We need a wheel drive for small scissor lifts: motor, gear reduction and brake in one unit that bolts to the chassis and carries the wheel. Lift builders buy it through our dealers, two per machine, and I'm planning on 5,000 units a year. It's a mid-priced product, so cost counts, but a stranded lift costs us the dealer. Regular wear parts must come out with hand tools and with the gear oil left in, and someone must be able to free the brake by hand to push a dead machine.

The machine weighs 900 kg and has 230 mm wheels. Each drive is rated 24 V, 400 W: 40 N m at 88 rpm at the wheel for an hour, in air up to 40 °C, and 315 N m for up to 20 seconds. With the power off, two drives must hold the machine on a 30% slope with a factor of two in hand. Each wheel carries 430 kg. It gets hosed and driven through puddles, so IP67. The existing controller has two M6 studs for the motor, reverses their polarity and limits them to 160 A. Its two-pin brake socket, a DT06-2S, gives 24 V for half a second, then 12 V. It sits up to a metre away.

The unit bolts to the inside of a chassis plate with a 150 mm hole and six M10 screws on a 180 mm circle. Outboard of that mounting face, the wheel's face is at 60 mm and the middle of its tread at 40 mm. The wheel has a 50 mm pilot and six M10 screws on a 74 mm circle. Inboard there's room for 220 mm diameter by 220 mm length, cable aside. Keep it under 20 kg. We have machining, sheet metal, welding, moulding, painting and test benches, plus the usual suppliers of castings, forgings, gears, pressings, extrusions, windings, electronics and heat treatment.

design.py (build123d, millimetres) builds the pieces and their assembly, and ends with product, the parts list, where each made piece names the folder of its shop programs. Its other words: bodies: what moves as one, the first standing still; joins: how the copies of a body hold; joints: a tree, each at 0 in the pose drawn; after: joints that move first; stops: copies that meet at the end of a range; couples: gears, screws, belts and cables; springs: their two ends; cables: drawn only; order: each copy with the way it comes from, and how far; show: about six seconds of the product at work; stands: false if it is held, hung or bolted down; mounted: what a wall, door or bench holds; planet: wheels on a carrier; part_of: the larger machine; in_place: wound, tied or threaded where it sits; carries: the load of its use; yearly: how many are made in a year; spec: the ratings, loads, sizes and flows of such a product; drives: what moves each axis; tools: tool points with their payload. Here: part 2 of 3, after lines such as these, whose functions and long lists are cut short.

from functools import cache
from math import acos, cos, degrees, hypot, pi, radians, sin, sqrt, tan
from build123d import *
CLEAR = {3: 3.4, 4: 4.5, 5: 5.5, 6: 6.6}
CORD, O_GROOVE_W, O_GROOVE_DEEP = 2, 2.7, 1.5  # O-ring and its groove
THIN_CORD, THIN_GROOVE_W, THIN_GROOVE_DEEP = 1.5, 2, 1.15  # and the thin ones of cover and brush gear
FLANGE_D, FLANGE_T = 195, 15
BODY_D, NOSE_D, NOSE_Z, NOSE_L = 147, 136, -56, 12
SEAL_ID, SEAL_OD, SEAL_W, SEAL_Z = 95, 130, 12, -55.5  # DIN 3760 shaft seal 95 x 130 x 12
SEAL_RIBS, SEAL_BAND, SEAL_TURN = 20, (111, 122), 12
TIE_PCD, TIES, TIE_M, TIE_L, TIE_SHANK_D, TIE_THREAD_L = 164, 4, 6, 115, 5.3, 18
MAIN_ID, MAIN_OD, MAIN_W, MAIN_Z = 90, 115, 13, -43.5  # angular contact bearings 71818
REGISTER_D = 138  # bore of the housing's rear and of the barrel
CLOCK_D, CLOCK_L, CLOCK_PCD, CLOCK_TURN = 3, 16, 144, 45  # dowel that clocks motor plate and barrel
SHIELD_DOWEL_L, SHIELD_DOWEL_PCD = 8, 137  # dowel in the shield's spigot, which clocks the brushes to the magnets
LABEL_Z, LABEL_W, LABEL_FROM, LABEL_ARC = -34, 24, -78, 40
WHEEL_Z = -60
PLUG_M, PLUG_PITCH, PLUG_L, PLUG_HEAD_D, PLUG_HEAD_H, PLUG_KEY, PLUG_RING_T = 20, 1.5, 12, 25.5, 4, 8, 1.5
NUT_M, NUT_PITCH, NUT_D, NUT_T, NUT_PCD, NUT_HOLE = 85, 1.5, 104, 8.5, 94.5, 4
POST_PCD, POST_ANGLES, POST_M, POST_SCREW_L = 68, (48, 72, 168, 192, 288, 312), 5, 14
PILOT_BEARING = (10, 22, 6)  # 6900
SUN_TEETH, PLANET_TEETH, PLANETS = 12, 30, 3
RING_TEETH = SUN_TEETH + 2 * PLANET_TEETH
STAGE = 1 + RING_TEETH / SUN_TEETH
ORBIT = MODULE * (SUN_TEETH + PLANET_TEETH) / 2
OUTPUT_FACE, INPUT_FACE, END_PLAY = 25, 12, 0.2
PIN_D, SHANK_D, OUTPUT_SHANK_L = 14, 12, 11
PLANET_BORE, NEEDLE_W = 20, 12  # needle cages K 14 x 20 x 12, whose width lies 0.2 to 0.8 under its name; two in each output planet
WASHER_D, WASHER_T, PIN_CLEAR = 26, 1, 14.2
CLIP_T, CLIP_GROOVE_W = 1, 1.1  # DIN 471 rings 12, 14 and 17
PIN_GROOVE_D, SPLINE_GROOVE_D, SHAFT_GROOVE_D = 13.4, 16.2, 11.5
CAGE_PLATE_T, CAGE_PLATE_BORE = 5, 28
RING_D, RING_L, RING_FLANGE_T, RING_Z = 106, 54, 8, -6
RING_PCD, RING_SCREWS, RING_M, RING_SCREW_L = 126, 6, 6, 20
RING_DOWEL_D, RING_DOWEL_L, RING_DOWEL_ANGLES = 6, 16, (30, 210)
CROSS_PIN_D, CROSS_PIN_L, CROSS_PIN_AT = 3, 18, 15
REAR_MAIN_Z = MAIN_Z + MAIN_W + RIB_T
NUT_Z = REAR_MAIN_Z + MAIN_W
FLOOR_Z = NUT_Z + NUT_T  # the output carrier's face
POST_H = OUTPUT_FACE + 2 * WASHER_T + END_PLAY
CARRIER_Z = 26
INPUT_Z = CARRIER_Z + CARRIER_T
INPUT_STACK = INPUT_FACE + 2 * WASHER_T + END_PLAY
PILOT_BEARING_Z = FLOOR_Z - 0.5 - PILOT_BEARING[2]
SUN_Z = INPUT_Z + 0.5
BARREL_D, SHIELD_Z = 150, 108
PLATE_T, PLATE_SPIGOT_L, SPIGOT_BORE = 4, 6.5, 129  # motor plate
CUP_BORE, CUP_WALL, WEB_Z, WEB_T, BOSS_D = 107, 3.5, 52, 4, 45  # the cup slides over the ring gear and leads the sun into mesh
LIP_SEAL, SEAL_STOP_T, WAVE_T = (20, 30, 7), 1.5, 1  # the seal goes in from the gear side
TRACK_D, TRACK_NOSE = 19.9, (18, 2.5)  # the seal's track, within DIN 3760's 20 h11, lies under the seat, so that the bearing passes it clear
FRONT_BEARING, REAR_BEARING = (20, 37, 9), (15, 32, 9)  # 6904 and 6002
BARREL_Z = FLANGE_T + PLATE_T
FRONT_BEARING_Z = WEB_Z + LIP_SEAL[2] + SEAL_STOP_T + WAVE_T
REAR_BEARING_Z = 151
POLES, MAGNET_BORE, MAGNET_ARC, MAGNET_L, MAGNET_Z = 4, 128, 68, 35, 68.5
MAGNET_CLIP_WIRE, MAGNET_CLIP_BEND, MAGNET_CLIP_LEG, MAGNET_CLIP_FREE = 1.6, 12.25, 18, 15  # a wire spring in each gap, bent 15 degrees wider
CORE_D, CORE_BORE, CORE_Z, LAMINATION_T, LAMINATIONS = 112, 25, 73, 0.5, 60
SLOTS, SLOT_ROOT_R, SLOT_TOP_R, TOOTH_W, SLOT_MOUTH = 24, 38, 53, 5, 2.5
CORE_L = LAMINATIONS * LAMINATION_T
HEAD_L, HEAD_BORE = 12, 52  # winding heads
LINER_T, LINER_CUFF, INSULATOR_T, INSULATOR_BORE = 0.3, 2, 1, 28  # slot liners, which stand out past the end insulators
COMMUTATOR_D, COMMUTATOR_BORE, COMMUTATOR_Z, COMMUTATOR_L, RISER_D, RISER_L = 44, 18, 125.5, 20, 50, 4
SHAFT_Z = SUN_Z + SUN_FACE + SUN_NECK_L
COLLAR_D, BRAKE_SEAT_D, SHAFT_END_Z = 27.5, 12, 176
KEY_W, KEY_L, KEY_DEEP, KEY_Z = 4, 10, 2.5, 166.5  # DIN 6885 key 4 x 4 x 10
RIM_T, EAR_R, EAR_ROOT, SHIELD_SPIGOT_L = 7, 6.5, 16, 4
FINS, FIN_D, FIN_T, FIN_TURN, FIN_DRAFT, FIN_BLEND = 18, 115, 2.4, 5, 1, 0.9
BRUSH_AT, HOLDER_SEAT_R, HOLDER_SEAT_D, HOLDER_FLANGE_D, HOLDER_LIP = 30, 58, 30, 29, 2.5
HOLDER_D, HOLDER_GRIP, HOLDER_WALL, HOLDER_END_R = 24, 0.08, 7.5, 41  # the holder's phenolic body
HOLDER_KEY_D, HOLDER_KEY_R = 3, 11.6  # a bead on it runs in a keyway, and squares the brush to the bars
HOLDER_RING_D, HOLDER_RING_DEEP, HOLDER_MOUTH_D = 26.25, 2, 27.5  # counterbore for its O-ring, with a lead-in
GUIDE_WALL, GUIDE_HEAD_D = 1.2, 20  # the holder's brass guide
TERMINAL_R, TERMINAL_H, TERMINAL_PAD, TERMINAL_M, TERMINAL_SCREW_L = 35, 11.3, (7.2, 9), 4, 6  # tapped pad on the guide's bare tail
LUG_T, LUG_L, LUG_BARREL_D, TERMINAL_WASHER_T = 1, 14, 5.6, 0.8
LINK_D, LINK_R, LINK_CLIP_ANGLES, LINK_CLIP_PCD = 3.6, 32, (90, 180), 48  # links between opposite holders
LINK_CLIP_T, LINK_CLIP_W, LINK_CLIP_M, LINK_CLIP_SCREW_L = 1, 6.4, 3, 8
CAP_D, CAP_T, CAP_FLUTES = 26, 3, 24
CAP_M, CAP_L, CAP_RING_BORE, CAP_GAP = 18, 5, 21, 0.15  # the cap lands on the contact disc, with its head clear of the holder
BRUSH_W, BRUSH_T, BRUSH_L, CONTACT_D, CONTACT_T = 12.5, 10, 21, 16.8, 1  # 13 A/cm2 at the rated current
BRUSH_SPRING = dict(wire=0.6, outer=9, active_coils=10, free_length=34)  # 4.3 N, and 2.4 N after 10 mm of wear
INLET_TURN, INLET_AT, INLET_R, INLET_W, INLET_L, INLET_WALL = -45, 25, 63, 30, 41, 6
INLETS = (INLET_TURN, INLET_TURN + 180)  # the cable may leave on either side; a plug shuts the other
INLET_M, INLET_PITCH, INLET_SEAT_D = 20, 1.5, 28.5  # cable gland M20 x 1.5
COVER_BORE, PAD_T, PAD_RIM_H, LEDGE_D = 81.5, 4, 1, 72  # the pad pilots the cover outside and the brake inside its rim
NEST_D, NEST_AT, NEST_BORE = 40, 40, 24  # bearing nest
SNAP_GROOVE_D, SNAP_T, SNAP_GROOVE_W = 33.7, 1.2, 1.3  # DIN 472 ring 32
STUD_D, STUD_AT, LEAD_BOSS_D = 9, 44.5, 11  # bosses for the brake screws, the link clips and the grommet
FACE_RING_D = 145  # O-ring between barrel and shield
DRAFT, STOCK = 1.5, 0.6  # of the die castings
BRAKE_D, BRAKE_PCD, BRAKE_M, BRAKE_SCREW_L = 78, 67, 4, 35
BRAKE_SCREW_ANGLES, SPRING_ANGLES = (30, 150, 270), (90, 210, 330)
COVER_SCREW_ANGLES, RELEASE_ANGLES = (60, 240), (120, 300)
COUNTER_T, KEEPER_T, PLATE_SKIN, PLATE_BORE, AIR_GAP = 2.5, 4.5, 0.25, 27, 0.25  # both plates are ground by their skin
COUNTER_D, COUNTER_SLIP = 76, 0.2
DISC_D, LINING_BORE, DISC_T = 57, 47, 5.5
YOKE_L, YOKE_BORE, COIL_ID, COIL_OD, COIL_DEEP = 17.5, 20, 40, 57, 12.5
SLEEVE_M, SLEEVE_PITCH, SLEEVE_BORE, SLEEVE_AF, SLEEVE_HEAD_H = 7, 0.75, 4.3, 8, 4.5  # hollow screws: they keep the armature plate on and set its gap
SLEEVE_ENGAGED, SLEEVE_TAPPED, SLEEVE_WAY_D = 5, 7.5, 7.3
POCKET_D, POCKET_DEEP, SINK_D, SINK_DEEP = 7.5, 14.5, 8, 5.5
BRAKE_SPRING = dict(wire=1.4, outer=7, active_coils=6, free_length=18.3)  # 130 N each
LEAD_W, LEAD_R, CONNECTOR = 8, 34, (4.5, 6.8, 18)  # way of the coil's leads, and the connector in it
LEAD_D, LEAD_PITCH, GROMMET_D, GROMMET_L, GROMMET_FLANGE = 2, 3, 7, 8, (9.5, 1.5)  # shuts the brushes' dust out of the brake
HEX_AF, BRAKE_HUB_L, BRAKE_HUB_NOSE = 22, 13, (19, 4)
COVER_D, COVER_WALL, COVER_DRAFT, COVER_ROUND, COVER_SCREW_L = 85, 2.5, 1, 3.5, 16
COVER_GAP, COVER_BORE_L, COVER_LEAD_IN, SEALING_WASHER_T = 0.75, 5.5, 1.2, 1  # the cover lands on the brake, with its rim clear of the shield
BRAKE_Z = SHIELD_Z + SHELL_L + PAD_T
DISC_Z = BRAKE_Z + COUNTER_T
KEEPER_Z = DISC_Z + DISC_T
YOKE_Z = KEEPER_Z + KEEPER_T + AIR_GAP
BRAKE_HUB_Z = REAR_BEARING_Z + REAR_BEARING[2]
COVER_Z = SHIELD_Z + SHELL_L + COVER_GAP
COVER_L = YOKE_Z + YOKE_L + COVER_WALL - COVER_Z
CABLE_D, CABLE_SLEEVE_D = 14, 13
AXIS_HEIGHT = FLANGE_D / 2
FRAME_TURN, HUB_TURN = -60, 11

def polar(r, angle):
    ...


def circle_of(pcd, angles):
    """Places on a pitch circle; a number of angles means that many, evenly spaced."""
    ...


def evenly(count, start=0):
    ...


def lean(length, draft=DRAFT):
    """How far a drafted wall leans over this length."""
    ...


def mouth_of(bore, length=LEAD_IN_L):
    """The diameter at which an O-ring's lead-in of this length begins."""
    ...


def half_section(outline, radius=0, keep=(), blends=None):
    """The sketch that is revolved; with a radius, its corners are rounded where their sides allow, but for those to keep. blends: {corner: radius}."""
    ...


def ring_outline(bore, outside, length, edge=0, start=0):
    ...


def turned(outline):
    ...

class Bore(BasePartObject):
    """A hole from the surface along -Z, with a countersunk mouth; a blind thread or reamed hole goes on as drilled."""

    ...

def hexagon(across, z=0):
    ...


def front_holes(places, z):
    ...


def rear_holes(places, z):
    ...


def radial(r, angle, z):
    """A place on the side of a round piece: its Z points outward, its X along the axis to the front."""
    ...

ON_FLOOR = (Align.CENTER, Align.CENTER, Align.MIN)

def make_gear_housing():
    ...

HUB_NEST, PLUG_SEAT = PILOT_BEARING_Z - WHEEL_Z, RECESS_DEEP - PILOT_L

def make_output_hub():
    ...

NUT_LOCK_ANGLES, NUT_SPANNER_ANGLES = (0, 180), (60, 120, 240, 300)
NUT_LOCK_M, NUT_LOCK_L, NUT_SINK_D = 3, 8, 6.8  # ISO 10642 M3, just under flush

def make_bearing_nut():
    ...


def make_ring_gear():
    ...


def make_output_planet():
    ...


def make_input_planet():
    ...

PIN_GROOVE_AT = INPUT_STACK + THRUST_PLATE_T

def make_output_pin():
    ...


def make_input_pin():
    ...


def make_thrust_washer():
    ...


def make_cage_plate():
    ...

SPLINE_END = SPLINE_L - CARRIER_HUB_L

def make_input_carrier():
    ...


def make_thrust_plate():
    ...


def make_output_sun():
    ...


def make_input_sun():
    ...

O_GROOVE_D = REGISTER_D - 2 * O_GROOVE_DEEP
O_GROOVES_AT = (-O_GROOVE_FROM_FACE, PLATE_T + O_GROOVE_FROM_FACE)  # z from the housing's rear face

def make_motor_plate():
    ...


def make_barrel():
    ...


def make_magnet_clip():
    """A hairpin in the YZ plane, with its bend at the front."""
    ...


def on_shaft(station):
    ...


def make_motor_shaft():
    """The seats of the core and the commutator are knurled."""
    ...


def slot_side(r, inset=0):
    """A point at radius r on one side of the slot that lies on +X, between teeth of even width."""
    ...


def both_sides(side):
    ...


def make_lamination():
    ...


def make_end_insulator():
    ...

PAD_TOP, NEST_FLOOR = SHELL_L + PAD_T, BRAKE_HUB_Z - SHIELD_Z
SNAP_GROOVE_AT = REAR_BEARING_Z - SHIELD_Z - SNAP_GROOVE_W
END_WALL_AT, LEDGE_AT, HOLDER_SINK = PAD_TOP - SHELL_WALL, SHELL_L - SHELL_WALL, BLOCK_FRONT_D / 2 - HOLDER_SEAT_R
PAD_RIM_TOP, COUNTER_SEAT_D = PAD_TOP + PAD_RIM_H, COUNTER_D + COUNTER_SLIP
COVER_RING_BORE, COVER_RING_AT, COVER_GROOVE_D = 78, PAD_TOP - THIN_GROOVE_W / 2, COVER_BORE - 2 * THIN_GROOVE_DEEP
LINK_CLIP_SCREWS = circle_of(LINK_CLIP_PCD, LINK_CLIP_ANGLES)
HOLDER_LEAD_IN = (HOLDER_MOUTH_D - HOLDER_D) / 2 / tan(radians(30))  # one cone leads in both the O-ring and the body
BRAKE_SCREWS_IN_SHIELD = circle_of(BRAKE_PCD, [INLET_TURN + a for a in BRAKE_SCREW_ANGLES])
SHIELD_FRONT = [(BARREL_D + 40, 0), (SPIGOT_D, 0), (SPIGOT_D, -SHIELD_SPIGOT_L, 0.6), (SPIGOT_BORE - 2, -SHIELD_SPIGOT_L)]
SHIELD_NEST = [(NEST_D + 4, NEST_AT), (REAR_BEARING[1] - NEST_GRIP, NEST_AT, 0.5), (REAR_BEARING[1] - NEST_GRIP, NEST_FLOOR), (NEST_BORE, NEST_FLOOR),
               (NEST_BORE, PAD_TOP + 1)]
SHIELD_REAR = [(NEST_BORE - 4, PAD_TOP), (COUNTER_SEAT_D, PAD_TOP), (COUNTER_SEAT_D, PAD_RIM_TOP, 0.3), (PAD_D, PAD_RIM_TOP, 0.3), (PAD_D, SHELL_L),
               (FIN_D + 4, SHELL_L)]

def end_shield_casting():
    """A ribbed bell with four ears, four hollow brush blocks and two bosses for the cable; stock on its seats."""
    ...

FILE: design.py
def make_end_shield():
    with BuildPart() as shield:
        add(end_shield_casting())
        for seat, close in ((SHIELD_FRONT, [(SPIGOT_BORE - 2, -10), (BARREL_D + 40, -10)]),
                            (SHIELD_NEST, [(0, PAD_TOP + 1), (0, NEST_AT - 2), (NEST_D + 4, NEST_AT - 2)]),
                            (SHIELD_REAR, [(FIN_D + 4, PAD_RIM_TOP + 2), (NEST_BORE - 4, PAD_RIM_TOP + 2)])):
            revolve(half_section(seat + close), Axis.Z, mode=Mode.SUBTRACT)
        revolve(half_section(ring_outline(0, SNAP_GROOVE_D, SNAP_GROOVE_W, start=SNAP_GROOVE_AT)), Axis.Z, mode=Mode.SUBTRACT)
        revolve(half_section(ring_outline(FACE_RING_D - O_GROOVE_W, FACE_RING_D + O_GROOVE_W, O_GROOVE_DEEP)), Axis.Z, mode=Mode.SUBTRACT)
        revolve(half_section(ring_outline(COVER_GROOVE_D, COVER_BORE, THIN_GROOVE_W, start=COVER_RING_AT - THIN_GROOVE_W / 2)), Axis.Z, mode=Mode.SUBTRACT)
        with Locations(front_holes(circle_of(TIE_PCD, TIES), 0)):
            Bore(CLEAR[TIE_M], RIM_T)
        with Locations(front_holes(circle_of(SHIELD_DOWEL_PCD, [CLOCK_TURN]), -SHIELD_SPIGOT_L)):
            Bore(CLOCK_D, SHIELD_DOWEL_L, drilled=SHIELD_DOWEL_L + 0.5, reamed=True)
        with Locations(rear_holes(LINK_CLIP_SCREWS, PAD_TOP)):
            Bore(LINK_CLIP_M, PAD_TOP - STUD_AT)
        with Locations(rear_holes(BRAKE_SCREWS_IN_SHIELD, PAD_TOP)):
            Bore(BRAKE_M, PAD_TOP - STUD_AT)
        with Locations(rear_holes([polar(LEAD_R, INLET_TURN)], PAD_TOP)):
            Bore(GROMMET_D, PAD_TOP - STUD_AT)
        with Locations([radial(HOLDER_SEAT_R + HOLDER_SINK, a, BRUSH_AT) for a in evenly(POLES)]):
            Bore(HOLDER_SEAT_D, HOLDER_SINK)
        with Locations([radial(HOLDER_SEAT_R, a, BRUSH_AT) for a in evenly(POLES)]):
            Bore(HOLDER_RING_D, HOLDER_RING_DEEP)
            Bore(HOLDER_D, HOLDER_WALL + 3)
            Cone(HOLDER_D / 2, HOLDER_MOUTH_D / 2, HOLDER_LEAD_IN, align=(Align.CENTER, Align.CENTER, Align.MAX), mode=Mode.SUBTRACT)
            with Locations((-HOLDER_KEY_R, 0, 0)):
                Bore(HOLDER_KEY_D, HOLDER_WALL + 1)
        with Locations([radial(INLET_R + 3, a, INLET_AT) for a in INLETS]):
            Bore(INLET_SEAT_D, 3)
            Bore(INLET_M, INLET_WALL + 4)
    return shield.part


# ================================================================ brake
def brake_plate(d):
    """A brake plate's outline: a ring with the notch for the coil's leads."""
    with BuildSketch() as sketch:
        Circle(d / 2)
        Circle(PLATE_BORE / 2, mode=Mode.SUBTRACT)
        with Locations((LEAD_R + 5, 0)):
            SlotCenterToCenter(10, LEAD_W, mode=Mode.SUBTRACT)
    return sketch.sketch


def make_counter_plate():
    with BuildPart() as plate:
        extrude(brake_plate(COUNTER_D), COUNTER_T)
        with Locations(rear_holes(circle_of(BRAKE_PCD, BRAKE_SCREW_ANGLES), COUNTER_T)):
            Bore(CLEAR[BRAKE_M], COUNTER_T)
    return plate.part


def make_armature_plate():
    with BuildPart() as plate:
        extrude(brake_plate(BRAKE_D), KEEPER_T)
        with Locations(rear_holes(circle_of(BRAKE_PCD, BRAKE_SCREW_ANGLES), KEEPER_T)):
            Bore(SLEEVE_WAY_D, KEEPER_T)
        with Locations(rear_holes(circle_of(BRAKE_PCD, RELEASE_ANGLES), KEEPER_T)):  # the cover screws draw it back by hand
            Bore(BRAKE_M, KEEPER_T)
    return plate.part


SLEEVE_L = YOKE_Z - DISC_Z + SLEEVE_ENGAGED
SLEEVE_THREAD_AT = SLEEVE_L - SLEEVE_TAPPED


def make_brake_sleeve():
    with BuildPart() as sleeve:
        extrude(hexagon(SLEEVE_AF), SLEEVE_HEAD_H)
        revolve(half_section([(0, 0), (SLEEVE_M, 0), (SLEEVE_M, SLEEVE_L, 0.5), (0, SLEEVE_L)]), Axis.Z)
        with Locations((0, 0, SLEEVE_L)):
            Bore(SLEEVE_BORE, SLEEVE_L)
    return sleeve.part


SLEEVE_DRILLED = SLEEVE_TAPPED + 1.5
YOKE = [(YOKE_BORE, 0), (BRAKE_D, 0, 0.4), (BRAKE_D, YOKE_L, 1.2), (YOKE_BORE, YOKE_L)]


def make_magnet_body():
    with BuildPart() as yoke:
        revolve(half_section(YOKE), Axis.Z)
        revolve(half_section(ring_outline(COIL_ID, COIL_OD, COIL_DEEP)), Axis.Z, mode=Mode.SUBTRACT)
        with Locations((COIL_OD / 2 - 2, 0, 0)):
            Box(BRAKE_D / 2, LEAD_W, COIL_DEEP, align=(Align.MIN, Align.CENTER, Align.MIN), mode=Mode.SUBTRACT)
        with Locations(front_holes(circle_of(BRAKE_PCD, SPRING_ANGLES), 0)):
            Bore(POCKET_D, POCKET_DEEP)
        with Locations(front_holes(circle_of(BRAKE_PCD, BRAKE_SCREW_ANGLES), 0)):
            Bore(SLEEVE_M, SLEEVE_TAPPED)
            Bore(SLEEVE_M - SLEEVE_PITCH, SLEEVE_DRILLED)
        with Locations(rear_holes(circle_of(BRAKE_PCD, BRAKE_SCREW_ANGLES + RELEASE_ANGLES), YOKE_L)):
            Bore(CLEAR[BRAKE_M], YOKE_L)
            Bore(SINK_D, SINK_DEEP)
        with Locations(rear_holes(circle_of(BRAKE_PCD, COVER_SCREW_ANGLES), YOKE_L)):
            Bore(BRAKE_M, YOKE_L)
    return yoke.part


HUB_KEYWAY_R = BRAKE_SEAT_D / 2 + 1.8


def make_brake_hub():
    with BuildPart() as hub:
        with BuildSketch():
            RegularPolygon(HEX_AF / 2, 6, major_radius=False)
            Circle(BRAKE_SEAT_D / 2, mode=Mode.SUBTRACT)
            Rectangle(HUB_KEYWAY_R, KEY_W, align=(Align.MIN, Align.CENTER), mode=Mode.SUBTRACT)
        extrude(amount=BRAKE_HUB_L)
        revolve(half_section(ring_outline(BRAKE_HUB_NOSE[0], 2 * HEX_AF, BRAKE_HUB_NOSE[1])), Axis.Z, mode=Mode.SUBTRACT)
        revolve(half_section([(HEX_AF + 1, BRAKE_HUB_L), (HEX_AF + 5, BRAKE_HUB_L - 1), (HEX_AF + 5, BRAKE_HUB_L)]), Axis.Z, mode=Mode.SUBTRACT)
    return hub.part


BRAKE_SPRING_L = POCKET_DEEP + AIR_GAP
BRUSH_TOP_R = COMMUTATOR_D / 2 + BRUSH_L
CAP_R = HOLDER_SEAT_R + HOLDER_LIP + CAP_GAP
CONTACT_R = CAP_R - CAP_L - CONTACT_T
BRUSH_SPRING_L = CONTACT_R - BRUSH_TOP_R


def make_brake_spring():
    return turned(ring_outline(BRAKE_SPRING["outer"] - 2 * BRAKE_SPRING["wire"], BRAKE_SPRING["outer"], BRAKE_SPRING_L))


def make_brush_spring():
    return turned(ring_outline(BRUSH_SPRING["outer"] - 2 * BRUSH_SPRING["wire"], BRUSH_SPRING["outer"], BRUSH_SPRING_L))


@cache
def cover_casting():
    """A cup, with stock on its rim."""
    high = COVER_L + STOCK
    mouth = COVER_D + lean(high, COVER_DRAFT)
    with BuildPart() as cover, Locations((0, 0, -STOCK)):
        Cone(mouth / 2, mouth / 2 - lean(high, COVER_DRAFT), high, align=ON_FLOOR)
        fillet(cover.edges().sort_by(Axis.Z)[-1], COVER_ROUND)
        Cone(mouth / 2 - COVER_WALL, mouth / 2 - COVER_WALL - lean(high - COVER_WALL, COVER_DRAFT), high - COVER_WALL, align=ON_FLOOR, mode=Mode.SUBTRACT)
        fillet(cover.edges(Select.LAST).filter_by(GeomType.CIRCLE).sort_by(Axis.Z)[-1], COVER_ROUND - COVER_WALL)
    return cover.part


COVER_SEAT = [(mouth_of(COVER_BORE, COVER_LEAD_IN), 0), (COVER_BORE, COVER_LEAD_IN), (COVER_BORE, COVER_BORE_L), (COVER_BORE - 2, COVER_BORE_L + 1)]


def make_brake_cover():
    with BuildPart() as cover:
        add(cover_casting())
        revolve(half_section([*COVER_SEAT, (0, COVER_BORE_L + 1), (0, -2), (COVER_D + 4, -2), (COVER_D + 4, 0)]), Axis.Z, mode=Mode.SUBTRACT)
        with Locations(rear_holes(circle_of(BRAKE_PCD, COVER_SCREW_ANGLES), COVER_L)):
            Bore(CLEAR[BRAKE_M], COVER_WALL)
    return cover.part


# ================================================================ bought parts
def screw(m, length, head, key):
    """A screw whose head has this outline, from the shank to the middle of its top."""
    with BuildPart() as part:
        revolve(half_section([(0, -length), (m, -length, m / 10), *head]), Axis.Z)
        extrude(hexagon(key, head[-1][1] - 0.5 * m), m, mode=Mode.SUBTRACT)
    return part.part


def cap_screw(m, length):
    d, key = {4: (7, 3), 6: (10, 5)}[m]
    return screw(m, length, [(m, 0), (d, 0), (d, m, m / 10), (0, m)], key)


def countersunk_screw(m, length):
    d, key = {3: (6.72, 2), 5: (11.2, 3)}[m]
    return screw(m, length, [(m, (m - d) / 2), (d, 0), (0, 0)], key)


def button_screw(m, length):
    key = {3: 2, 4: 2.5}[m]
    return screw(m, length, [(m, 0), (1.9 * m, 0), (1.9 * m, 0.1 * m), (1.6 * m, 0.325 * m), (0.9 * m, 0.55 * m), (0, 0.55 * m)], key)


def make_tie_bolt():
    with BuildPart() as bolt:
        extrude(hexagon(10), 4)
        revolve(half_section([(0, 0), (12, 0), (12, 3.4), (10, 4), (0, 4)]), Axis.Z, mode=Mode.INTERSECT)
        revolve(half_section([(0, -TIE_L), (TIE_M, -TIE_L, 0.6), (TIE_M, TIE_THREAD_L - TIE_L), (TIE_SHANK_D, TIE_THREAD_L - TIE_L + 1),
                              (TIE_SHANK_D, 0), (0, 0)]), Axis.Z)
    return bolt.part


def make_oil_plug():
    with BuildPart() as plug:
        revolve(half_section([(0, -PLUG_L), (PLUG_M, -PLUG_L, 1), (PLUG_M, 0), (PLUG_HEAD_D, 0), (PLUG_HEAD_D, PLUG_HEAD_H, 0.3), (0, PLUG_HEAD_H)]), Axis.Z)
        extrude(hexagon(PLUG_KEY, PLUG_HEAD_H - 7), 7, mode=Mode.SUBTRACT)
    return plug.part


def bearing_rings(bore, outside, width, split):
    """Inner ring with its raceway, and outer ring, which takes in the row of balls and its cage."""
    land, middle = outside - (split - bore), width / 2
    ball = (land - split) / 1.2
    race = [(split, middle - 0.4 * ball), (split - 0.4 * ball, middle - 0.2 * ball), (split - 0.4 * ball, middle + 0.2 * ball), (split, middle + 0.4 * ball)]
    inner = [(bore, 0, 0.4), (split, 0), *race, (split, width), (bore, width, 0.4)]
    outer = [(split + 0.1, 0.6), (land, 0.6), (land, 0), (outside, 0, 0.4), (outside, width, 0.4), (land, width), (land, width - 0.6), (split + 0.1, width - 0.6),
             *[(d + 0.1, z) for d, z in race[::-1]]]
    return turned(inner), turned(outer)


def make_needle_bearing():
    rims = ring_outline(PIN_D + 1, PLANET_BORE - 1, NEEDLE_W)
    with BuildPart() as cage:
        revolve(half_section(rims), Axis.Z)
        revolve(half_section(ring_outline(PIN_D, PLANET_BORE, NEEDLE_W - 2, 0.2, start=1)), Axis.Z)
    return cage.part


def lip_seal_outline(bore, outside, width):
    """The closed face lies on z = 0, the open side toward the oil."""
    rim, lip = outside - 3, bore + 3
    return [(bore, 1), (bore + 2, 1), (bore + 4, 0), (outside, 0, 0.4), (outside, width, 0.6), (rim, width), (rim, 2.5), (lip + 1, 2.5),
            (lip + 1, width - 1), (bore + 1.5, width - 1), (bore, width - 2.5), (bore + 1.5, 2.5)]


def make_main_seal():
    with BuildPart() as seal:
        revolve(half_section(lip_seal_outline(SEAL_ID, SEAL_OD, SEAL_W)), Axis.Z)
        with BuildSketch():  # recesses between twenty ribs
            Circle(SEAL_BAND[1] / 2)
            Circle(SEAL_BAND[0] / 2, mode=Mode.SUBTRACT)
            with PolarLocations(sum(SEAL_BAND) / 4, SEAL_RIBS):
                Rectangle(8, 1.4, mode=Mode.SUBTRACT)
        extrude(amount=1, mode=Mode.SUBTRACT)
        revolve(half_section(ring_outline(SEAL_ID, SEAL_ID + 8, 0.8)), Axis.Z, mode=Mode.SUBTRACT)
    return seal.part


def retaining_ring(bore, outside, thick):
    with BuildPart() as ring:
        with BuildSketch():
            Circle(outside / 2)
            Circle(bore / 2, mode=Mode.SUBTRACT)
            Rectangle(outside, bore / 6, align=(Align.MIN, Align.CENTER), mode=Mode.SUBTRACT)
        extrude(amount=thick)
    return ring.part


def o_ring(bore, cord=CORD):
    with BuildPart() as ring:
        Torus((bore + cord) / 2, cord / 2)
    return ring.part


def make_key():
    with BuildPart() as key:
        with BuildSketch():
            SlotOverall(KEY_L, KEY_W)
        extrude(amount=KEY_W)
    return key.part


def make_magnet():
    with BuildPart() as magnet:
        revolve(half_section(ring_outline(MAGNET_BORE, REGISTER_D - 0.1, MAGNET_L, 0.4)), Axis.Z, MAGNET_ARC)
    return magnet.part


COIL_TOP_R, LINER_L = SLOT_TOP_R - LINER_T, CORE_L + 2 * LINER_CUFF
COIL_SIDE = [slot_side(SLOT_ROOT_R + LINER_T, LINER_T), slot_side(COIL_TOP_R, LINER_T)]


def along_slot(outline):
    with BuildPart() as part:
        with BuildSketch(Plane.XY.offset(-LINER_CUFF)):
            Polygon(*outline, align=None)
        extrude(amount=LINER_L)
    return part.part


def make_slot_liner():
    """Paper, folded to a trough."""
    return along_slot(both_sides([slot_side(SLOT_ROOT_R), slot_side(COIL_TOP_R), *COIL_SIDE[::-1]])[::-1])


def make_slot_wedge():
    """It lies under the tips of the teeth, and shuts the slot's mouth."""
    half = slot_side(COIL_TOP_R, 0.05)[1]
    return along_slot(both_sides([(COIL_TOP_R, half), (SLOT_TOP_R, half), (SLOT_TOP_R + 1.2, SLOT_MOUTH / 2 + 0.6)]))


def make_winding():
    """24 coils: their sides in the slots, a head at each end, and the leads to the commutator's risers."""
    head_d, riser_at, leads_at = 2 * COIL_TOP_R - 0.2, COMMUTATOR_Z - CORE_Z, CORE_L + LINER_CUFF + HEAD_L - 1
    with BuildPart() as winding:
        with PolarLocations(0, SLOTS):
            add(along_slot(both_sides(COIL_SIDE)))
        for face, way in ((-LINER_CUFF, -1), (CORE_L + LINER_CUFF, 1)):
            end = face + way * HEAD_L
            revolve(half_section([(HEAD_BORE, face, 2), (head_d, face), (head_d, end, 5), (HEAD_BORE, end, 3)]), Axis.Z)
        revolve(half_section([(HEAD_BORE + 6, leads_at), (HEAD_BORE + 12, leads_at), (RISER_D, riser_at), (RISER_D - 5, riser_at)]), Axis.Z)
    return winding.part


def make_commutator():
    with BuildPart() as commutator:
        revolve(half_section([(COMMUTATOR_BORE, 0, 0.5), (RISER_D, 0), (RISER_D, RISER_L), (COMMUTATOR_D, RISER_L), (COMMUTATOR_D, COMMUTATOR_L),
                              (COMMUTATOR_BORE, COMMUTATOR_L)]), Axis.Z)
        with BuildSketch():  # the mica is undercut between the bars
            with PolarLocations(COMMUTATOR_D / 2 - 0.8, SLOTS):
                Rectangle(5, 0.7, align=(Align.MIN, Align.CENTER))
        extrude(amount=COMMUTATOR_L, mode=Mode.SUBTRACT)
    return commutator.part


GUIDE_END, GUIDE_SHOULDER = COMMUTATOR_D / 2 + 1.5 - HOLDER_SEAT_R, CONTACT_R - HOLDER_SEAT_R
GUIDE_WAY = (BRUSH_W + 0.1, BRUSH_T + 0.1)
TERMINAL_PLACE = Location((TERMINAL_H, 0, TERMINAL_R - HOLDER_SEAT_R), (0, 90, 0))  # its Z points to the bell's mouth


def guide_blank():
    """The outside of a holder's brass guide: a flat tube with a round head."""
    with BuildPart() as blank:
        with Locations((0, 0, GUIDE_END)):
            Box(*(side + 2 * GUIDE_WALL for side in GUIDE_WAY), GUIDE_SHOULDER - GUIDE_END, align=ON_FLOOR)
        revolve(half_section([(0, GUIDE_SHOULDER - 1.5), (GUIDE_HEAD_D, GUIDE_SHOULDER - 1.5), (GUIDE_HEAD_D, HOLDER_LIP), (0, HOLDER_LIP)]), Axis.Z)
    return blank.part


def make_brush_holder():
    """The brass guide, with the terminal on its tail; z = 0 is the holder's seat on the shield."""
    with BuildPart() as holder:
        add(guide_blank())
        with Locations(TERMINAL_PLACE):
            Box(*TERMINAL_PAD[::-1], TERMINAL_H, align=(Align.CENTER, Align.CENTER, Align.MAX))
            Bore(TERMINAL_M, TERMINAL_H)
        Box(*GUIDE_WAY, -2 * GUIDE_END, mode=Mode.SUBTRACT)
        with Locations((0, 0, HOLDER_LIP)):
            Bore(CAP_M, HOLDER_LIP - GUIDE_SHOULDER)
    return holder.part


CAP_GROOVE_DEEP = THIN_GROOVE_DEEP - CAP_GAP


def make_holder_body():
    """The phenolic cartridge round the guide. Its nose and its key enter the shield before its knurl does."""
    end, nose, knurl = HOLDER_END_R - HOLDER_SEAT_R, HOLDER_D - 0.1, HOLDER_D + HOLDER_GRIP
    groove = CAP_RING_BORE + THIN_CORD
    with BuildPart() as body:
        revolve(half_section([(0, end), (nose, end, 1), (nose, -HOLDER_WALL - 1), (knurl, -HOLDER_WALL), (knurl, 0), (HOLDER_FLANGE_D, 0),
                              (HOLDER_FLANGE_D, HOLDER_LIP, 0.4), (0, HOLDER_LIP)]), Axis.Z)
        with Locations((-HOLDER_KEY_R, 0, end + 3)):
            Cylinder(HOLDER_KEY_D / 2 - 0.05, -end - 3 - HOLDER_RING_DEEP - 0.2, align=ON_FLOOR)
        revolve(half_section(ring_outline(groove - THIN_GROOVE_W, groove + THIN_GROOVE_W, CAP_GROOVE_DEEP, start=HOLDER_LIP - CAP_GROOVE_DEEP)), Axis.Z,
                mode=Mode.SUBTRACT)
        add(guide_blank(), mode=Mode.SUBTRACT)
    return body.part


def make_terminal_lug():
    """Its tongue lies on z = 0, and its barrel runs along +Y, below the tongue's top."""
    with BuildPart() as lug:
        with BuildSketch():
            Circle(4)
            Rectangle(4, LUG_L - 5, align=(Align.CENTER, Align.MIN))
            Circle(TERMINAL_M / 2 + 0.15, mode=Mode.SUBTRACT)
        extrude(amount=LUG_T)
        with Locations((0, LUG_L, LUG_T - LUG_BARREL_D / 2)):
            Cylinder(LUG_BARREL_D / 2, 6, rotation=(90, 0, 0), align=ON_FLOOR)
    return lug.part


LINK_OFFSET, LINK_HEIGHT = LINK_R - LINK_CLIP_PCD / 2, LINK_D / 2 + LINK_CLIP_T


def make_link_clip():
    """A P-clip: its screw stands on the origin, and the link runs along Y."""
    with BuildPart() as clip:
        with BuildSketch():
            Circle(LINK_CLIP_W / 2)
            Rectangle(LINK_OFFSET, LINK_CLIP_W, align=(Align.MIN, Align.CENTER))
            Circle(CLEAR[LINK_CLIP_M] / 2, mode=Mode.SUBTRACT)
        extrude(amount=2 * LINK_CLIP_T)
        with Locations(Location((LINK_OFFSET, 0, LINK_HEIGHT), (90, 0, 0))):
            Cylinder(LINK_HEIGHT, LINK_CLIP_W)
            Cylinder(LINK_D / 2, LINK_CLIP_W, mode=Mode.SUBTRACT)
    return clip.part


def make_lead_grommet():
    flange_d, flange_t = GROMMET_FLANGE
    with BuildPart() as grommet:
        revolve(half_section([(0, -flange_t), (flange_d, -flange_t), (flange_d, 0), (GROMMET_D, 0), (GROMMET_D, GROMMET_L, 0.4), (0, GROMMET_L)]), Axis.Z)
        with GridLocations(0, LEAD_PITCH, 1, 2):
            Cylinder(LEAD_D / 2, 3 * GROMMET_L, mode=Mode.SUBTRACT)
    return grommet.part


def make_brush():
    """z = 0 lies on the commutator's axis."""
    with BuildPart() as brush:
        Box(BRUSH_W, BRUSH_T, BRUSH_TOP_R, align=ON_FLOOR)
        Cylinder(COMMUTATOR_D / 2, 2 * BRUSH_W, rotation=(0, 90, 0), mode=Mode.SUBTRACT)
    return brush.part


def make_brush_cap():
    """A socket grips its fluted rim."""
    with BuildPart() as cap:
        revolve(half_section([(0, -CAP_L), (CAP_M, -CAP_L, 0.5), (CAP_M, 0), (CAP_D, 0), (CAP_D, CAP_T, 0.6), (0, CAP_T)]), Axis.Z)
        with PolarLocations(CAP_D / 2, CAP_FLUTES):
            Cylinder(0.6, 2 * CAP_T, mode=Mode.SUBTRACT)
    return cap.part


GLAND_AF, GLAND_L, COLLAR_L = 24, 16, 8


def make_cable_gland():
    with BuildPart() as gland:
        extrude(hexagon(GLAND_AF), 3.5)
        extrude(hexagon(GLAND_AF, 6), 7)
        revolve(half_section([(0, -INLET_WALL), (INLET_M, -INLET_WALL, 0.6), (INLET_M, 13), (22, 13), (19, GLAND_L), (0, GLAND_L)]), Axis.Z)
        Cylinder(CABLE_D / 2 + 0.1, 3 * GLAND_L, mode=Mode.SUBTRACT)
    return gland.part


def make_blanking_plug():
    with BuildPart() as plug:
        extrude(hexagon(22), 4.5)
        revolve(half_section([(0, -INLET_WALL), (INLET_M, -INLET_WALL, 0.6), (INLET_M, 0), (0, 0)]), Axis.Z)
    return plug.part


def make_gland_collar():
    return turned([(CABLE_D + 0.2, 0), (18, 0), (19, 1), (18.5, 3.5), (16, COLLAR_L), (CABLE_D + 0.2, COLLAR_L)])


def make_friction_disc():
    with BuildPart() as disc:
        revolve(half_section([(0, 1), (LINING_BORE, 1), (LINING_BORE, 0), (DISC_D, 0), (DISC_D, DISC_T), (LINING_BORE, DISC_T),
                              (LINING_BORE, DISC_T - 1), (0, DISC_T - 1)]), Axis.Z)
        extrude(hexagon(HEX_AF + 0.1), DISC_T, mode=Mode.SUBTRACT)
    return disc.part


def make_coil_connector():
    """Plug and socket, mated."""
    thick, wide, long = CONNECTOR
    with BuildPart() as connector:
        Box(thick, wide, 0.6 * long, align=ON_FLOOR)
        Box(thick - 1, wide - 1, long, align=ON_FLOOR)
    return connector.part


def make_label():
    with BuildPart() as label:
        revolve(half_section(ring_outline(BODY_D, BODY_D + 0.4, LABEL_W)), Axis.Z, LABEL_ARC)
    return label.part


def make_ring_lug():
    """The lead comes in along -X and ends at the origin."""
    with BuildPart() as lug:
        with BuildSketch(Plane.XZ):
            with Locations((-11, 0)):
                Circle(5.2)
                Circle(3.2, mode=Mode.SUBTRACT)
            with Locations((-5.5, 0)):
                Rectangle(3, 5.6)
        extrude(amount=0.5, both=True)
        Cylinder(3, 5, rotation=(0, -90, 0), align=ON_FLOOR)
    return lug.part


RECEPTACLE_L, RECEPTACLE_W, RECEPTACLE_NECK = 43.4, 17, (21, 14, 13)  # DT04-2P


def clip_dovetail():
    """The rail on the receptacle's side, on which its clip snaps."""
    side = RECEPTACLE_W / 2
    with BuildPart() as rail:
        with BuildSketch(Plane.YZ.offset(-26)):
            Polygon((side, -1.5), (side + 1.5, -3), (side + 1.5, 3), (side, 1.5), align=None)
        extrude(amount=-14)
    return rail.part


def make_brake_plug():
    """Two-pin sealed receptacle; its leads come in along -X at the origin."""
    neck_l, *neck = RECEPTACLE_NECK
    with BuildPart() as plug:
        with BuildSketch(Plane.YZ):
            RectangleRounded(*neck, 3)
        extrude(amount=-neck_l)
        with BuildSketch(Plane.YZ.offset(-neck_l)):
            RectangleRounded(RECEPTACLE_W, RECEPTACLE_W, 3)
        extrude(amount=neck_l - RECEPTACLE_L)
        with BuildSketch(Plane.YZ.offset(-RECEPTACLE_L)):
            RectangleRounded(RECEPTACLE_W - 3, RECEPTACLE_W - 3, 2)
            with Locations((-3, 0), (3, 0)):
                Circle(0.8, mode=Mode.SUBTRACT)
        extrude(amount=18, mode=Mode.SUBTRACT)
        add(clip_dovetail())
    return plug.part


def make_plug_clip():
    with BuildPart() as clip:
        with BuildSketch(Plane.XZ.offset(-RECEPTACLE_W / 2)):
            with Locations((-43, 11)):
                SlotOverall(42, 10)
            with Locations((-33, 3)):
                Rectangle(22, 16)
            with Locations((-58, 11)):
                Circle(3.2, mode=Mode.SUBTRACT)
        extrude(amount=-2.5)
        add(clip_dovetail(), mode=Mode.SUBTRACT)
    return clip.part


# ================================================================ places
FRAME = Location((0, 0, AXIS_HEIGHT), (-90, 0, 0)) * Rotation(0, 0, FRAME_TURN)

CARRIER_TURN, ROTOR_TURN = STAGE * HUB_TURN, STAGE ** 2 * HUB_TURN
PLANET_RATIO = -RING_TEETH / PLANET_TEETH  # a planet's turns on its pin for one of its carrier
OVER = Rotation(180, 0, 0)


def at(station, angle=0, r=0):
    return FRAME * Rotation(0, 0, angle) * Location((r, 0, station))


def on_pins(station, turn):
    return [at(station, a, ORBIT) for a in evenly(PLANETS, turn)]


def in_mesh(station, turn):
    return [place * Rotation(0, 0, 180 / PLANET_TEETH + PLANET_RATIO * turn) for place in on_pins(station, turn)]


def on_brake(station, angles):
    return [at(station, INLET_TURN + a, BRAKE_PCD / 2) for a in angles]


def on_brushes(r):
    return [FRAME * radial(r, a, SHIELD_Z + BRUSH_AT) for a in evenly(POLES)]


def on_terminal(angle, above=0, side=1):
    """On the terminal of the holder at this angle; its Y points to the next holder (side 1) or to the one before."""
    return FRAME * radial(HOLDER_SEAT_R, angle, SHIELD_Z + BRUSH_AT) * TERMINAL_PLACE * Location((0, 0, above), (0, 0, 90 - 90 * side))


def on_inlet(r, angle=INLET_TURN):
    return FRAME * radial(r, angle, SHIELD_Z + INLET_AT)


def point(place, x=0, y=0, z=0):
    return [round(v, 3) for v in (place * Location((x, y, z))).position]


def way(place, x=0, y=0, z=1):
    return [round(b - a, 3) for a, b in zip(point(place), point(place, x, y, z))]


OUTPUT_PLANET_Z = FLOOR_Z + WASHER_T + END_PLAY / 2
INPUT_PLANET_Z = INPUT_Z + WASHER_T + END_PLAY / 2
CAGE_PLATE_Z = FLOOR_Z + POST_H
TIE_WASHER_T = 1.6
NEEDLE_GAP = (OUTPUT_FACE + END_PLAY - 2 * NEEDLE_W) / 3
OUTPUT_NEEDLES_Z = (FLOOR_Z + WASHER_T + NEEDLE_GAP, FLOOR_Z + WASHER_T + 2 * NEEDLE_GAP + NEEDLE_W)
MAGNET_CLIP_R = sqrt((REGISTER_D - MAGNET_CLIP_WIRE) ** 2 / 4 - MAGNET_CLIP_BEND ** 2)
MAGNET_CLIP_Z = MAGNET_Z + (MAGNET_L + MAGNET_CLIP_BEND - MAGNET_CLIP_LEG) / 2
FED_HOLDERS, LINKED_HOLDERS = (0, 270), (180, 90)  # red and black
LINK_LUGS = [on_terminal(0), on_terminal(180, side=-1), on_terminal(270, side=-1), on_terminal(90)]
FEED_LUGS = [on_terminal(0, LUG_T, -1), on_terminal(270, LUG_T)]
TERMINAL_SCREWS = [on_terminal(a, LUG_T + (LUG_T if a in FED_HOLDERS else TERMINAL_WASHER_T)) for a in evenly(POLES)]
LINK_CLIPS = [at(SHIELD_Z + STUD_AT, a, LINK_CLIP_PCD / 2) * OVER for a in LINK_CLIP_ANGLES]
CONNECTOR_PLACE = at(BRAKE_Z + PAD_RIM_H + 0.2, INLET_TURN, LEAD_R)
PLUG_PLACE = Location((-61, 200, 47)) * Rotation(0, 0, 12) * Rotation(0, 10, 0)
LUG_PLACES = [Location((-169, 246, 66), (0, 6, -15)), Location((-166, 250, 55), (0, 2, -15))]

if __name__ == "__main__":
    main_inner, main_outer = bearing_rings(MAIN_ID, MAIN_OD, MAIN_W, 98.5)
    pilot_inner, pilot_outer = bearing_rings(*PILOT_BEARING, 13.8)
    front_inner, front_outer = bearing_rings(*FRONT_BEARING, 25.5)
    rear_inner, rear_outer = bearing_rings(*REAR_BEARING, 20.4)
    output_pin, output_planet = make_output_pin(), make_output_planet()
    input_pin, input_planet, needles = make_input_pin(), make_input_planet(), make_needle_bearing()
    washer, pin_ring = make_thrust_washer(), retaining_ring(PIN_GROOVE_D, 18, CLIP_T)
    lock_screw, cage_screw = countersunk_screw(NUT_LOCK_M, NUT_LOCK_L), countersunk_screw(POST_M, POST_SCREW_L)
    cover_screw, terminal_screw = button_screw(BRAKE_M, COVER_SCREW_L), button_screw(TERMINAL_M, TERMINAL_SCREW_L)
    ring_screw, brake_screw = cap_screw(RING_M, RING_SCREW_L), cap_screw(BRAKE_M, BRAKE_SCREW_L)
    ring_dowel = turned(ring_outline(0, RING_DOWEL_D, RING_DOWEL_L, 0.6))
    spigot_ring, magnet, magnet_clip = o_ring(O_GROOVE_D), make_magnet(), make_magnet_clip()
    lamination, insulator, liner, wedge = make_lamination(), make_end_insulator(), make_slot_liner(), make_slot_wedge()
    tie_bolt, tie_washer = make_tie_bolt(), turned(ring_outline(6.4, 12, TIE_WASHER_T))
    holder, brush, brush_spring, brush_cap = make_brush_holder(), make_brush(), make_brush_spring(), make_brush_cap()
    holder_body, holder_ring, cap_ring = make_holder_body(), o_ring(HOLDER_D, THIN_CORD), o_ring(CAP_RING_BORE, THIN_CORD)
    contact, terminal_lug = turned(ring_outline(0, CONTACT_D, CONTACT_T)), make_terminal_lug()
    terminal_washer = turned(ring_outline(4.3, 9, TERMINAL_WASHER_T))
    link_clip, clip_screw = make_link_clip(), button_screw(LINK_CLIP_M, LINK_CLIP_SCREW_L)
    sleeve, brake_spring = make_brake_sleeve(), make_brake_spring()
    sealing_washer, lug = turned(ring_outline(4.2, 8, SEALING_WASHER_T)), make_ring_lug()
    assembly = Compound(children=[
        at(0) * make_gear_housing(),  # Gear housing-1
        at(LABEL_Z, LABEL_FROM) * make_label(),  # Label-1
        at(SEAL_Z, SEAL_TURN) * make_main_seal(),  # Main seal-1
        *[at(z) * main_outer for z in (MAIN_Z, REAR_MAIN_Z)],  # Main bearing outer
        *[at(z) * main_inner for z in (MAIN_Z, REAR_MAIN_Z)],  # Main bearing inner
        at(WHEEL_Z, HUB_TURN) * make_output_hub(),  # Output hub-1
        at(WHEEL_Z + PLUG_SEAT - PLUG_RING_T) * turned(ring_outline(PLUG_M + 0.2, 24, PLUG_RING_T)),  # Plug ring-1
        at(WHEEL_Z + PLUG_SEAT - PLUG_RING_T, -30) * OVER * make_oil_plug(),  # Oil plug-1
        at(NUT_Z, HUB_TURN) * make_bearing_nut(),  # Bearing nut-1
        *[at(NUT_Z + NUT_T - 0.04, HUB_TURN + a, NUT_PCD / 2) * lock_screw for a in NUT_LOCK_ANGLES],  # Lock screw
        at(RING_Z) * make_ring_gear(),  # Ring gear-1
        *[at(RING_Z - RING_DOWEL_L / 2, a, RING_PCD / 2) * ring_dowel for a in RING_DOWEL_ANGLES],  # Ring dowel
        *[at(RING_Z + RING_FLANGE_T, a, RING_PCD / 2) * ring_screw for a in evenly(RING_SCREWS)],  # Ring screw
        *[place * output_pin for place in on_pins(FLOOR_Z, HUB_TURN)],  # Output pin
        *[place * output_planet for place in in_mesh(OUTPUT_PLANET_Z, HUB_TURN)],  # Output planet
        *[place * needles for z in OUTPUT_NEEDLES_Z for place in on_pins(z, HUB_TURN)],  # Needle bearing
        *[place * washer for z in (FLOOR_Z, CAGE_PLATE_Z - WASHER_T) for place in on_pins(z, HUB_TURN)],  # Thrust washer
        at(CAGE_PLATE_Z, HUB_TURN) * make_cage_plate(),  # Cage plate-1
        *[at(CAGE_PLATE_Z + CAGE_PLATE_T - 0.05, HUB_TURN + a, POST_PCD / 2) * cage_screw for a in POST_ANGLES],  # Cage screw
        at(PILOT_BEARING_Z) * pilot_outer,  # Pilot bearing outer-1
        at(PILOT_BEARING_Z) * pilot_inner,  # Pilot bearing inner-1
        at(PILOT_BEARING_Z, CARRIER_TURN) * make_output_sun(),  # Output sun-1
        at(CARRIER_Z, CARRIER_TURN) * make_input_carrier(),  # Input carrier-1
        at(CARRIER_Z + SPLINE_END, CARRIER_TURN) * retaining_ring(SPLINE_GROOVE_D, 21, CLIP_T),  # Sun retaining ring-1
        *[place * input_pin for place in on_pins(INPUT_Z, CARRIER_TURN)],  # Input pin
        *[place * input_planet for place in in_mesh(INPUT_PLANET_Z, CARRIER_TURN)],  # Input planet
        *[place * needles for place in on_pins(INPUT_PLANET_Z, CARRIER_TURN)],  # Needle bearing
        *[place * washer for z in (INPUT_Z, INPUT_Z + INPUT_STACK - WASHER_T) for place in on_pins(z, CARRIER_TURN)],  # Thrust washer
        at(INPUT_Z + INPUT_STACK, CARRIER_TURN) * make_thrust_plate(),  # Thrust plate-1
        *[place * pin_ring for place in on_pins(INPUT_Z + PIN_GROOVE_AT, CARRIER_TURN)],  # Pin retaining ring
        at(FLANGE_T) * make_motor_plate(),  # Motor plate-1
        *[at(FLANGE_T + z) * spigot_ring for z in O_GROOVES_AT],  # Spigot O-ring
        at(FLANGE_T + (PLATE_T - CLOCK_L) / 2, CLOCK_TURN, CLOCK_PCD / 2) * turned(ring_outline(0, CLOCK_D, CLOCK_L, 0.3)),  # Clocking dowel-1
        at(WEB_Z + LIP_SEAL[2]) * OVER * turned(lip_seal_outline(TRACK_D, *LIP_SEAL[1:])),  # Shaft seal-1
        at(FRONT_BEARING_Z - WAVE_T) * turned(ring_outline(32, 36.6, WAVE_T)),  # Wave spring-1
        at(FRONT_BEARING_Z) * front_outer,  # Front bearing outer-1
        at(FRONT_BEARING_Z) * front_inner,  # Front bearing inner-1
        at(BARREL_Z) * make_barrel(),  # Barrel-1
        *[at(MAGNET_Z, a - MAGNET_ARC / 2) * magnet for a in evenly(POLES)],  # Magnet
        *[at(MAGNET_CLIP_Z, a, MAGNET_CLIP_R) * magnet_clip for a in evenly(POLES, 180 / POLES)],  # Magnet clip
        at(SUN_Z, ROTOR_TURN) * make_input_sun(),  # Input sun-1
        at(SHAFT_Z, ROTOR_TURN) * make_motor_shaft(),  # Motor shaft-1
        at(SHAFT_Z, ROTOR_TURN) * radial(-CROSS_PIN_L / 2, 0, CROSS_PIN_AT) * turned(ring_outline(1.8, CROSS_PIN_D, CROSS_PIN_L, 0.2)),  # Cross pin-1
        *[at(CORE_Z + k * LAMINATION_T, ROTOR_TURN) * lamination for k in range(LAMINATIONS)],  # Lamination
        *[at(z, ROTOR_TURN) * insulator for z in (CORE_Z - INSULATOR_T, CORE_Z + CORE_L)],  # End insulator
        *[at(CORE_Z, a) * liner for a in evenly(SLOTS, ROTOR_TURN)],  # Slot liner
        *[at(CORE_Z, a) * wedge for a in evenly(SLOTS, ROTOR_TURN)],  # Slot wedge
        at(CORE_Z, ROTOR_TURN) * make_winding(),  # Armature winding-1
        at(COMMUTATOR_Z, ROTOR_TURN) * make_commutator(),  # Commutator-1
        at(REAR_BEARING_Z) * rear_outer,  # Rear bearing outer-1
        at(REAR_BEARING_Z) * rear_inner,  # Rear bearing inner-1
        at(REAR_BEARING_Z - SNAP_T) * retaining_ring(27.5, SNAP_GROOVE_D, SNAP_T),  # Bearing snap ring-1
        at(SHIELD_Z) * make_end_shield(),  # End shield-1
        at(SHIELD_Z + O_GROOVE_DEEP / 2) * o_ring(FACE_RING_D - CORD),  # Shield O-ring-1
        at(SHIELD_Z - SHIELD_SPIGOT_L, CLOCK_TURN, SHIELD_DOWEL_PCD / 2) * turned(ring_outline(0, CLOCK_D, SHIELD_DOWEL_L, 0.3)),  # Shield dowel-1
        at(SHIELD_Z + STUD_AT, INLET_TURN, LEAD_R) * make_lead_grommet(),  # Lead grommet-1
        *[place * link_clip for place in LINK_CLIPS],  # Link clip
        *[place * Pos(0, 0, 2 * LINK_CLIP_T) * clip_screw for place in LINK_CLIPS],  # Clip screw
        *[at(SHIELD_Z + RIM_T, a, TIE_PCD / 2) * tie_washer for a in evenly(TIES)],  # Tie washer
        *[at(SHIELD_Z + RIM_T + TIE_WASHER_T, a, TIE_PCD / 2) * Rotation(0, 0, 30) * tie_bolt for a in evenly(TIES)],  # Tie bolt
        *[place * holder for place in on_brushes(HOLDER_SEAT_R)],  # Brush holder
        *[place * holder_body for place in on_brushes(HOLDER_SEAT_R)],  # Holder body
        *[place * terminal_lug for place in LINK_LUGS + FEED_LUGS],  # Terminal lug
        *[on_terminal(a, LUG_T) * terminal_washer for a in LINKED_HOLDERS],  # Terminal washer
        *[place * terminal_screw for place in TERMINAL_SCREWS],  # Terminal screw
        *[place * holder_ring for place in on_brushes(HOLDER_SEAT_R - HOLDER_RING_DEEP / 2)],  # Holder O-ring
        *[place * brush for place in on_brushes(0)],  # Brush
        *[place * brush_spring for place in on_brushes(BRUSH_TOP_R)],  # Brush spring
        *[place * contact for place in on_brushes(CONTACT_R)],  # Contact disc
        *[place * cap_ring for place in on_brushes(CAP_R - THIN_GROOVE_DEEP / 2)],  # Cap O-ring
        *[place * brush_cap for place in on_brushes(CAP_R)],  # Brush cap
        on_inlet(INLET_R) * make_cable_gland(),  # Cable gland-1
        on_inlet(INLET_R + GLAND_L) * make_gland_collar(),  # Gland collar-1
        on_inlet(INLET_R, INLETS[1]) * make_blanking_plug(),  # Blanking plug-1
        at(SHAFT_Z, ROTOR_TURN) * radial(BRAKE_SEAT_D / 2 - KEY_DEEP, 0, on_shaft(KEY_Z)) * make_key(),  # Key-1
        at(BRAKE_HUB_Z, ROTOR_TURN) * make_brake_hub(),  # Brake hub-1
        at(BRAKE_HUB_Z + BRAKE_HUB_L, ROTOR_TURN) * retaining_ring(SHAFT_GROOVE_D, 16, CLIP_T),  # Shaft retaining ring-1
        at(BRAKE_Z, INLET_TURN) * make_counter_plate(),  # Counter plate-1
        at(DISC_Z, ROTOR_TURN) * make_friction_disc(),  # Friction disc-1
        at(KEEPER_Z, INLET_TURN) * make_armature_plate(),  # Armature plate-1
        *[place * Rotation(0, 0, 30) * sleeve for place in on_brake(DISC_Z, BRAKE_SCREW_ANGLES)],  # Brake sleeve
        *[place * brake_spring for place in on_brake(YOKE_Z - AIR_GAP, SPRING_ANGLES)],  # Brake spring
        at(YOKE_Z, INLET_TURN) * make_magnet_body(),  # Magnet body-1
        at(YOKE_Z + 0.5) * turned(ring_outline(COIL_ID + 0.2, COIL_OD - 0.2, COIL_DEEP - 0.5, 0.4)),  # Brake coil-1
        *[place * brake_screw for place in on_brake(YOKE_Z + YOKE_L - SINK_DEEP, BRAKE_SCREW_ANGLES)],  # Brake screw
        CONNECTOR_PLACE * make_coil_connector(),  # Coil connector-1
        at(SHIELD_Z + COVER_RING_AT) * o_ring(COVER_GROOVE_D, THIN_CORD),  # Cover O-ring-1
        at(COVER_Z, INLET_TURN) * make_brake_cover(),  # Brake cover-1
        *[place * sealing_washer for place in on_brake(COVER_Z + COVER_L, COVER_SCREW_ANGLES)],  # Sealing washer
        *[place * cover_screw for place in on_brake(COVER_Z + COVER_L + SEALING_WASHER_T, COVER_SCREW_ANGLES)],  # Cover screw
        *[place * lug for place in LUG_PLACES],  # Ring lug
        PLUG_PLACE * make_brake_plug(),  # Brake plug-1
        PLUG_PLACE * make_plug_clip(),  # Plug clip-1
    ])


# ================================================================ product
def copies(name, first, last=None):
    return [f"{name}-{k}" for k in (range(first, last + 1) if last else range(1, first + 1))]


def made(name, material, finish):
    return {name: {"folder": name.lower().replace(" ", "_"), "material": material, "finish": finish}}


def bought(name, material, finish, grams, **more):
    return {"bought": name, "material": material, "finish": finish, "grams": grams, **more}


def thread(male, d, pitch, start, end, places=((0, 0),)):
    return {"threads": [{"male": male, "d": d, "pitch": pitch, "from": [x, y, start], "to": [x, y, end]} for x, y in places]}


def stretched_ring(bore, cord, grams):
    """An O-ring that is drawn as it sits, stretched on its groove."""
    return bought(f"O-ring ISO 3601 {bore:g} x {cord:g} FKM", "rubber FKM", "black rubber", grams)


def put(*names, side=1, travel=200, **more):
    """A step of the assembly: from the brake's end (1), from the hub's (-1), or along a given way."""
    return {"put": [n for item in names for n in ([item] if isinstance(item, str) else item)],
            "from": [0, side, 0] if side in (1, -1) else side, "travel": travel, **more}


def hinge(name, on, place):
    return {"name": name, "type": "hinge", "on": on, "moves": name, "at": point(place), "axis": [0, 1, 0]}


def cable(d, finish, *through):
    return {"d": d, "finish": finish, "through": [["frame", *p] if isinstance(p, tuple) else ["frame", p] for p in through]}


GEAR_STEEL, ALLOY_STEEL = "case-hardening steel 16MnCr5", "alloy steel 42CrMo4"
MAIN_BEARING = "angular contact ball bearing 71818 AC, 25 degrees, 90 x 115 x 13, 21 kN"
FRONT_BEARING_NAME = "deep groove ball bearing 6904-2RS C3, 20 x 37 x 9, FKM seals, 150 C grease"
REAR_BEARING_NAME = "deep groove ball bearing 6002-2RS C3, 15 x 32 x 9, FKM seals, 150 C grease"
HOLDER = "cartridge brush holder 10 x 12.5, brass guide in a keyed phenolic body, M4 terminal, 50 A lasting, 200 A for 30 s"
GLAND = "cable gland M20 x 1.5, IP68, with O-ring, for 10 to 14 mm cable"
RECEPTACLE = "sealed two-pin receptacle DT04-2P, 13 A, with its mounting clip"
MADE = {
    **made("Gear housing", "ductile iron", "black paint"),
    **made("Output hub", ALLOY_STEEL, "black paint"),
    **made("Bearing nut", "steel C45", "blackened steel"),
    **made("Ring gear", ALLOY_STEEL, "steel"),
    **made("Output planet", GEAR_STEEL, "steel"),
    **made("Input planet", GEAR_STEEL, "steel"),
    **made("Output pin", GEAR_STEEL, "steel"),
    **made("Input pin", GEAR_STEEL, "steel"),
    **made("Output sun", GEAR_STEEL, "steel"),
    **made("Input sun", GEAR_STEEL, "steel"),
    **made("Thrust washer", "spring steel", "steel"),
    **made("Cage plate", "structural steel S355", "steel"),
    **made("Input carrier", ALLOY_STEEL, "steel"),
    **made("Thrust plate", "steel DC01", "steel"),
    **made("Motor plate", "aluminium A380", "black paint"),
    **made("Barrel", "mild steel S235", "black paint"),
    **made("Magnet clip", "spring steel", "steel"),
    **made("Motor shaft", ALLOY_STEEL, "steel"),
    **made("Lamination", "electrical steel M400-50A", "steel"),
    **made("End insulator", "aramid paper", "#d9c9a0 plastic"),  # pressboard, class H
    **made("End shield", "aluminium A380", "black paint"),
    **made("Brush spring", "stainless steel 304", "stainless steel"),
    **made("Brake hub", "steel C45", "blackened steel"),
    **made("Counter plate", "mild steel S235", "blackened steel"),
    **made("Armature plate", "mild steel S235", "blackened steel"),
    **made("Brake sleeve", "free-cutting steel 11SMnPb30", "zinc steel"),
    **made("Brake spring", "spring steel", "steel"),
    **made("Magnet body", "mild steel S235", "zinc steel"),
    **made("Brake cover", "aluminium A380", "black paint"),
}
PIECES = {
    **MADE,
    "Label": bought("self-adhesive rating label", "PET", "white plastic", 0.2),
    "Main seal": bought("radial shaft seal DIN 3760 AS 95 x 130 x 12 FKM", "rubber FKM", "#573a34 rubber", 85),
    "Shaft seal": bought("radial shaft seal DIN 3760 A 20 x 30 x 7 FKM", "rubber FKM", "#573a34 rubber", 5),
    "Main bearing outer": bought(MAIN_BEARING, "bearing steel 100Cr6", "steel", 175),
    "Main bearing inner": bought(MAIN_BEARING, "bearing steel 100Cr6", "steel", 105),
    "Pilot bearing outer": {"bought": "BEARING 6900"},
    "Pilot bearing inner": {"bought": "BEARING 6900"},
    "Rear bearing outer": bought(REAR_BEARING_NAME, "bearing steel 100Cr6", "steel", 21),
    "Rear bearing inner": bought(REAR_BEARING_NAME, "bearing steel 100Cr6", "steel", 10),
    "Front bearing outer": bought(FRONT_BEARING_NAME, "bearing steel 100Cr6", "steel", 24),
    "Front bearing inner": bought(FRONT_BEARING_NAME, "bearing steel 100Cr6", "steel", 13),
    "Oil plug": bought("flanged socket screw plug M20 x 1.5", "steel", "black paint", 38, **thread(True, PLUG_M, PLUG_PITCH, 0, -PLUG_L)),
    "Plug ring": bought("copper sealing washer DIN 7603 A 20 x 24", "copper", "copper", 1.8),
    "Needle bearing": bought("needle roller bearing, cage assembly K 14 x 20 x 12, 9 kN", "bearing steel 100Cr6", "steel", 8.5),
    "Sun retaining ring": bought("circlip DIN 471 17 x 1", "spring steel", "blackened steel", 0.8, flexible=True),
    "Pin retaining ring": bought("circlip DIN 471 14 x 1", "spring steel", "blackened steel", 0.6, flexible=True),
    "Shaft retaining ring": bought("circlip DIN 471 12 x 1", "spring steel", "blackened steel", 0.5, flexible=True),
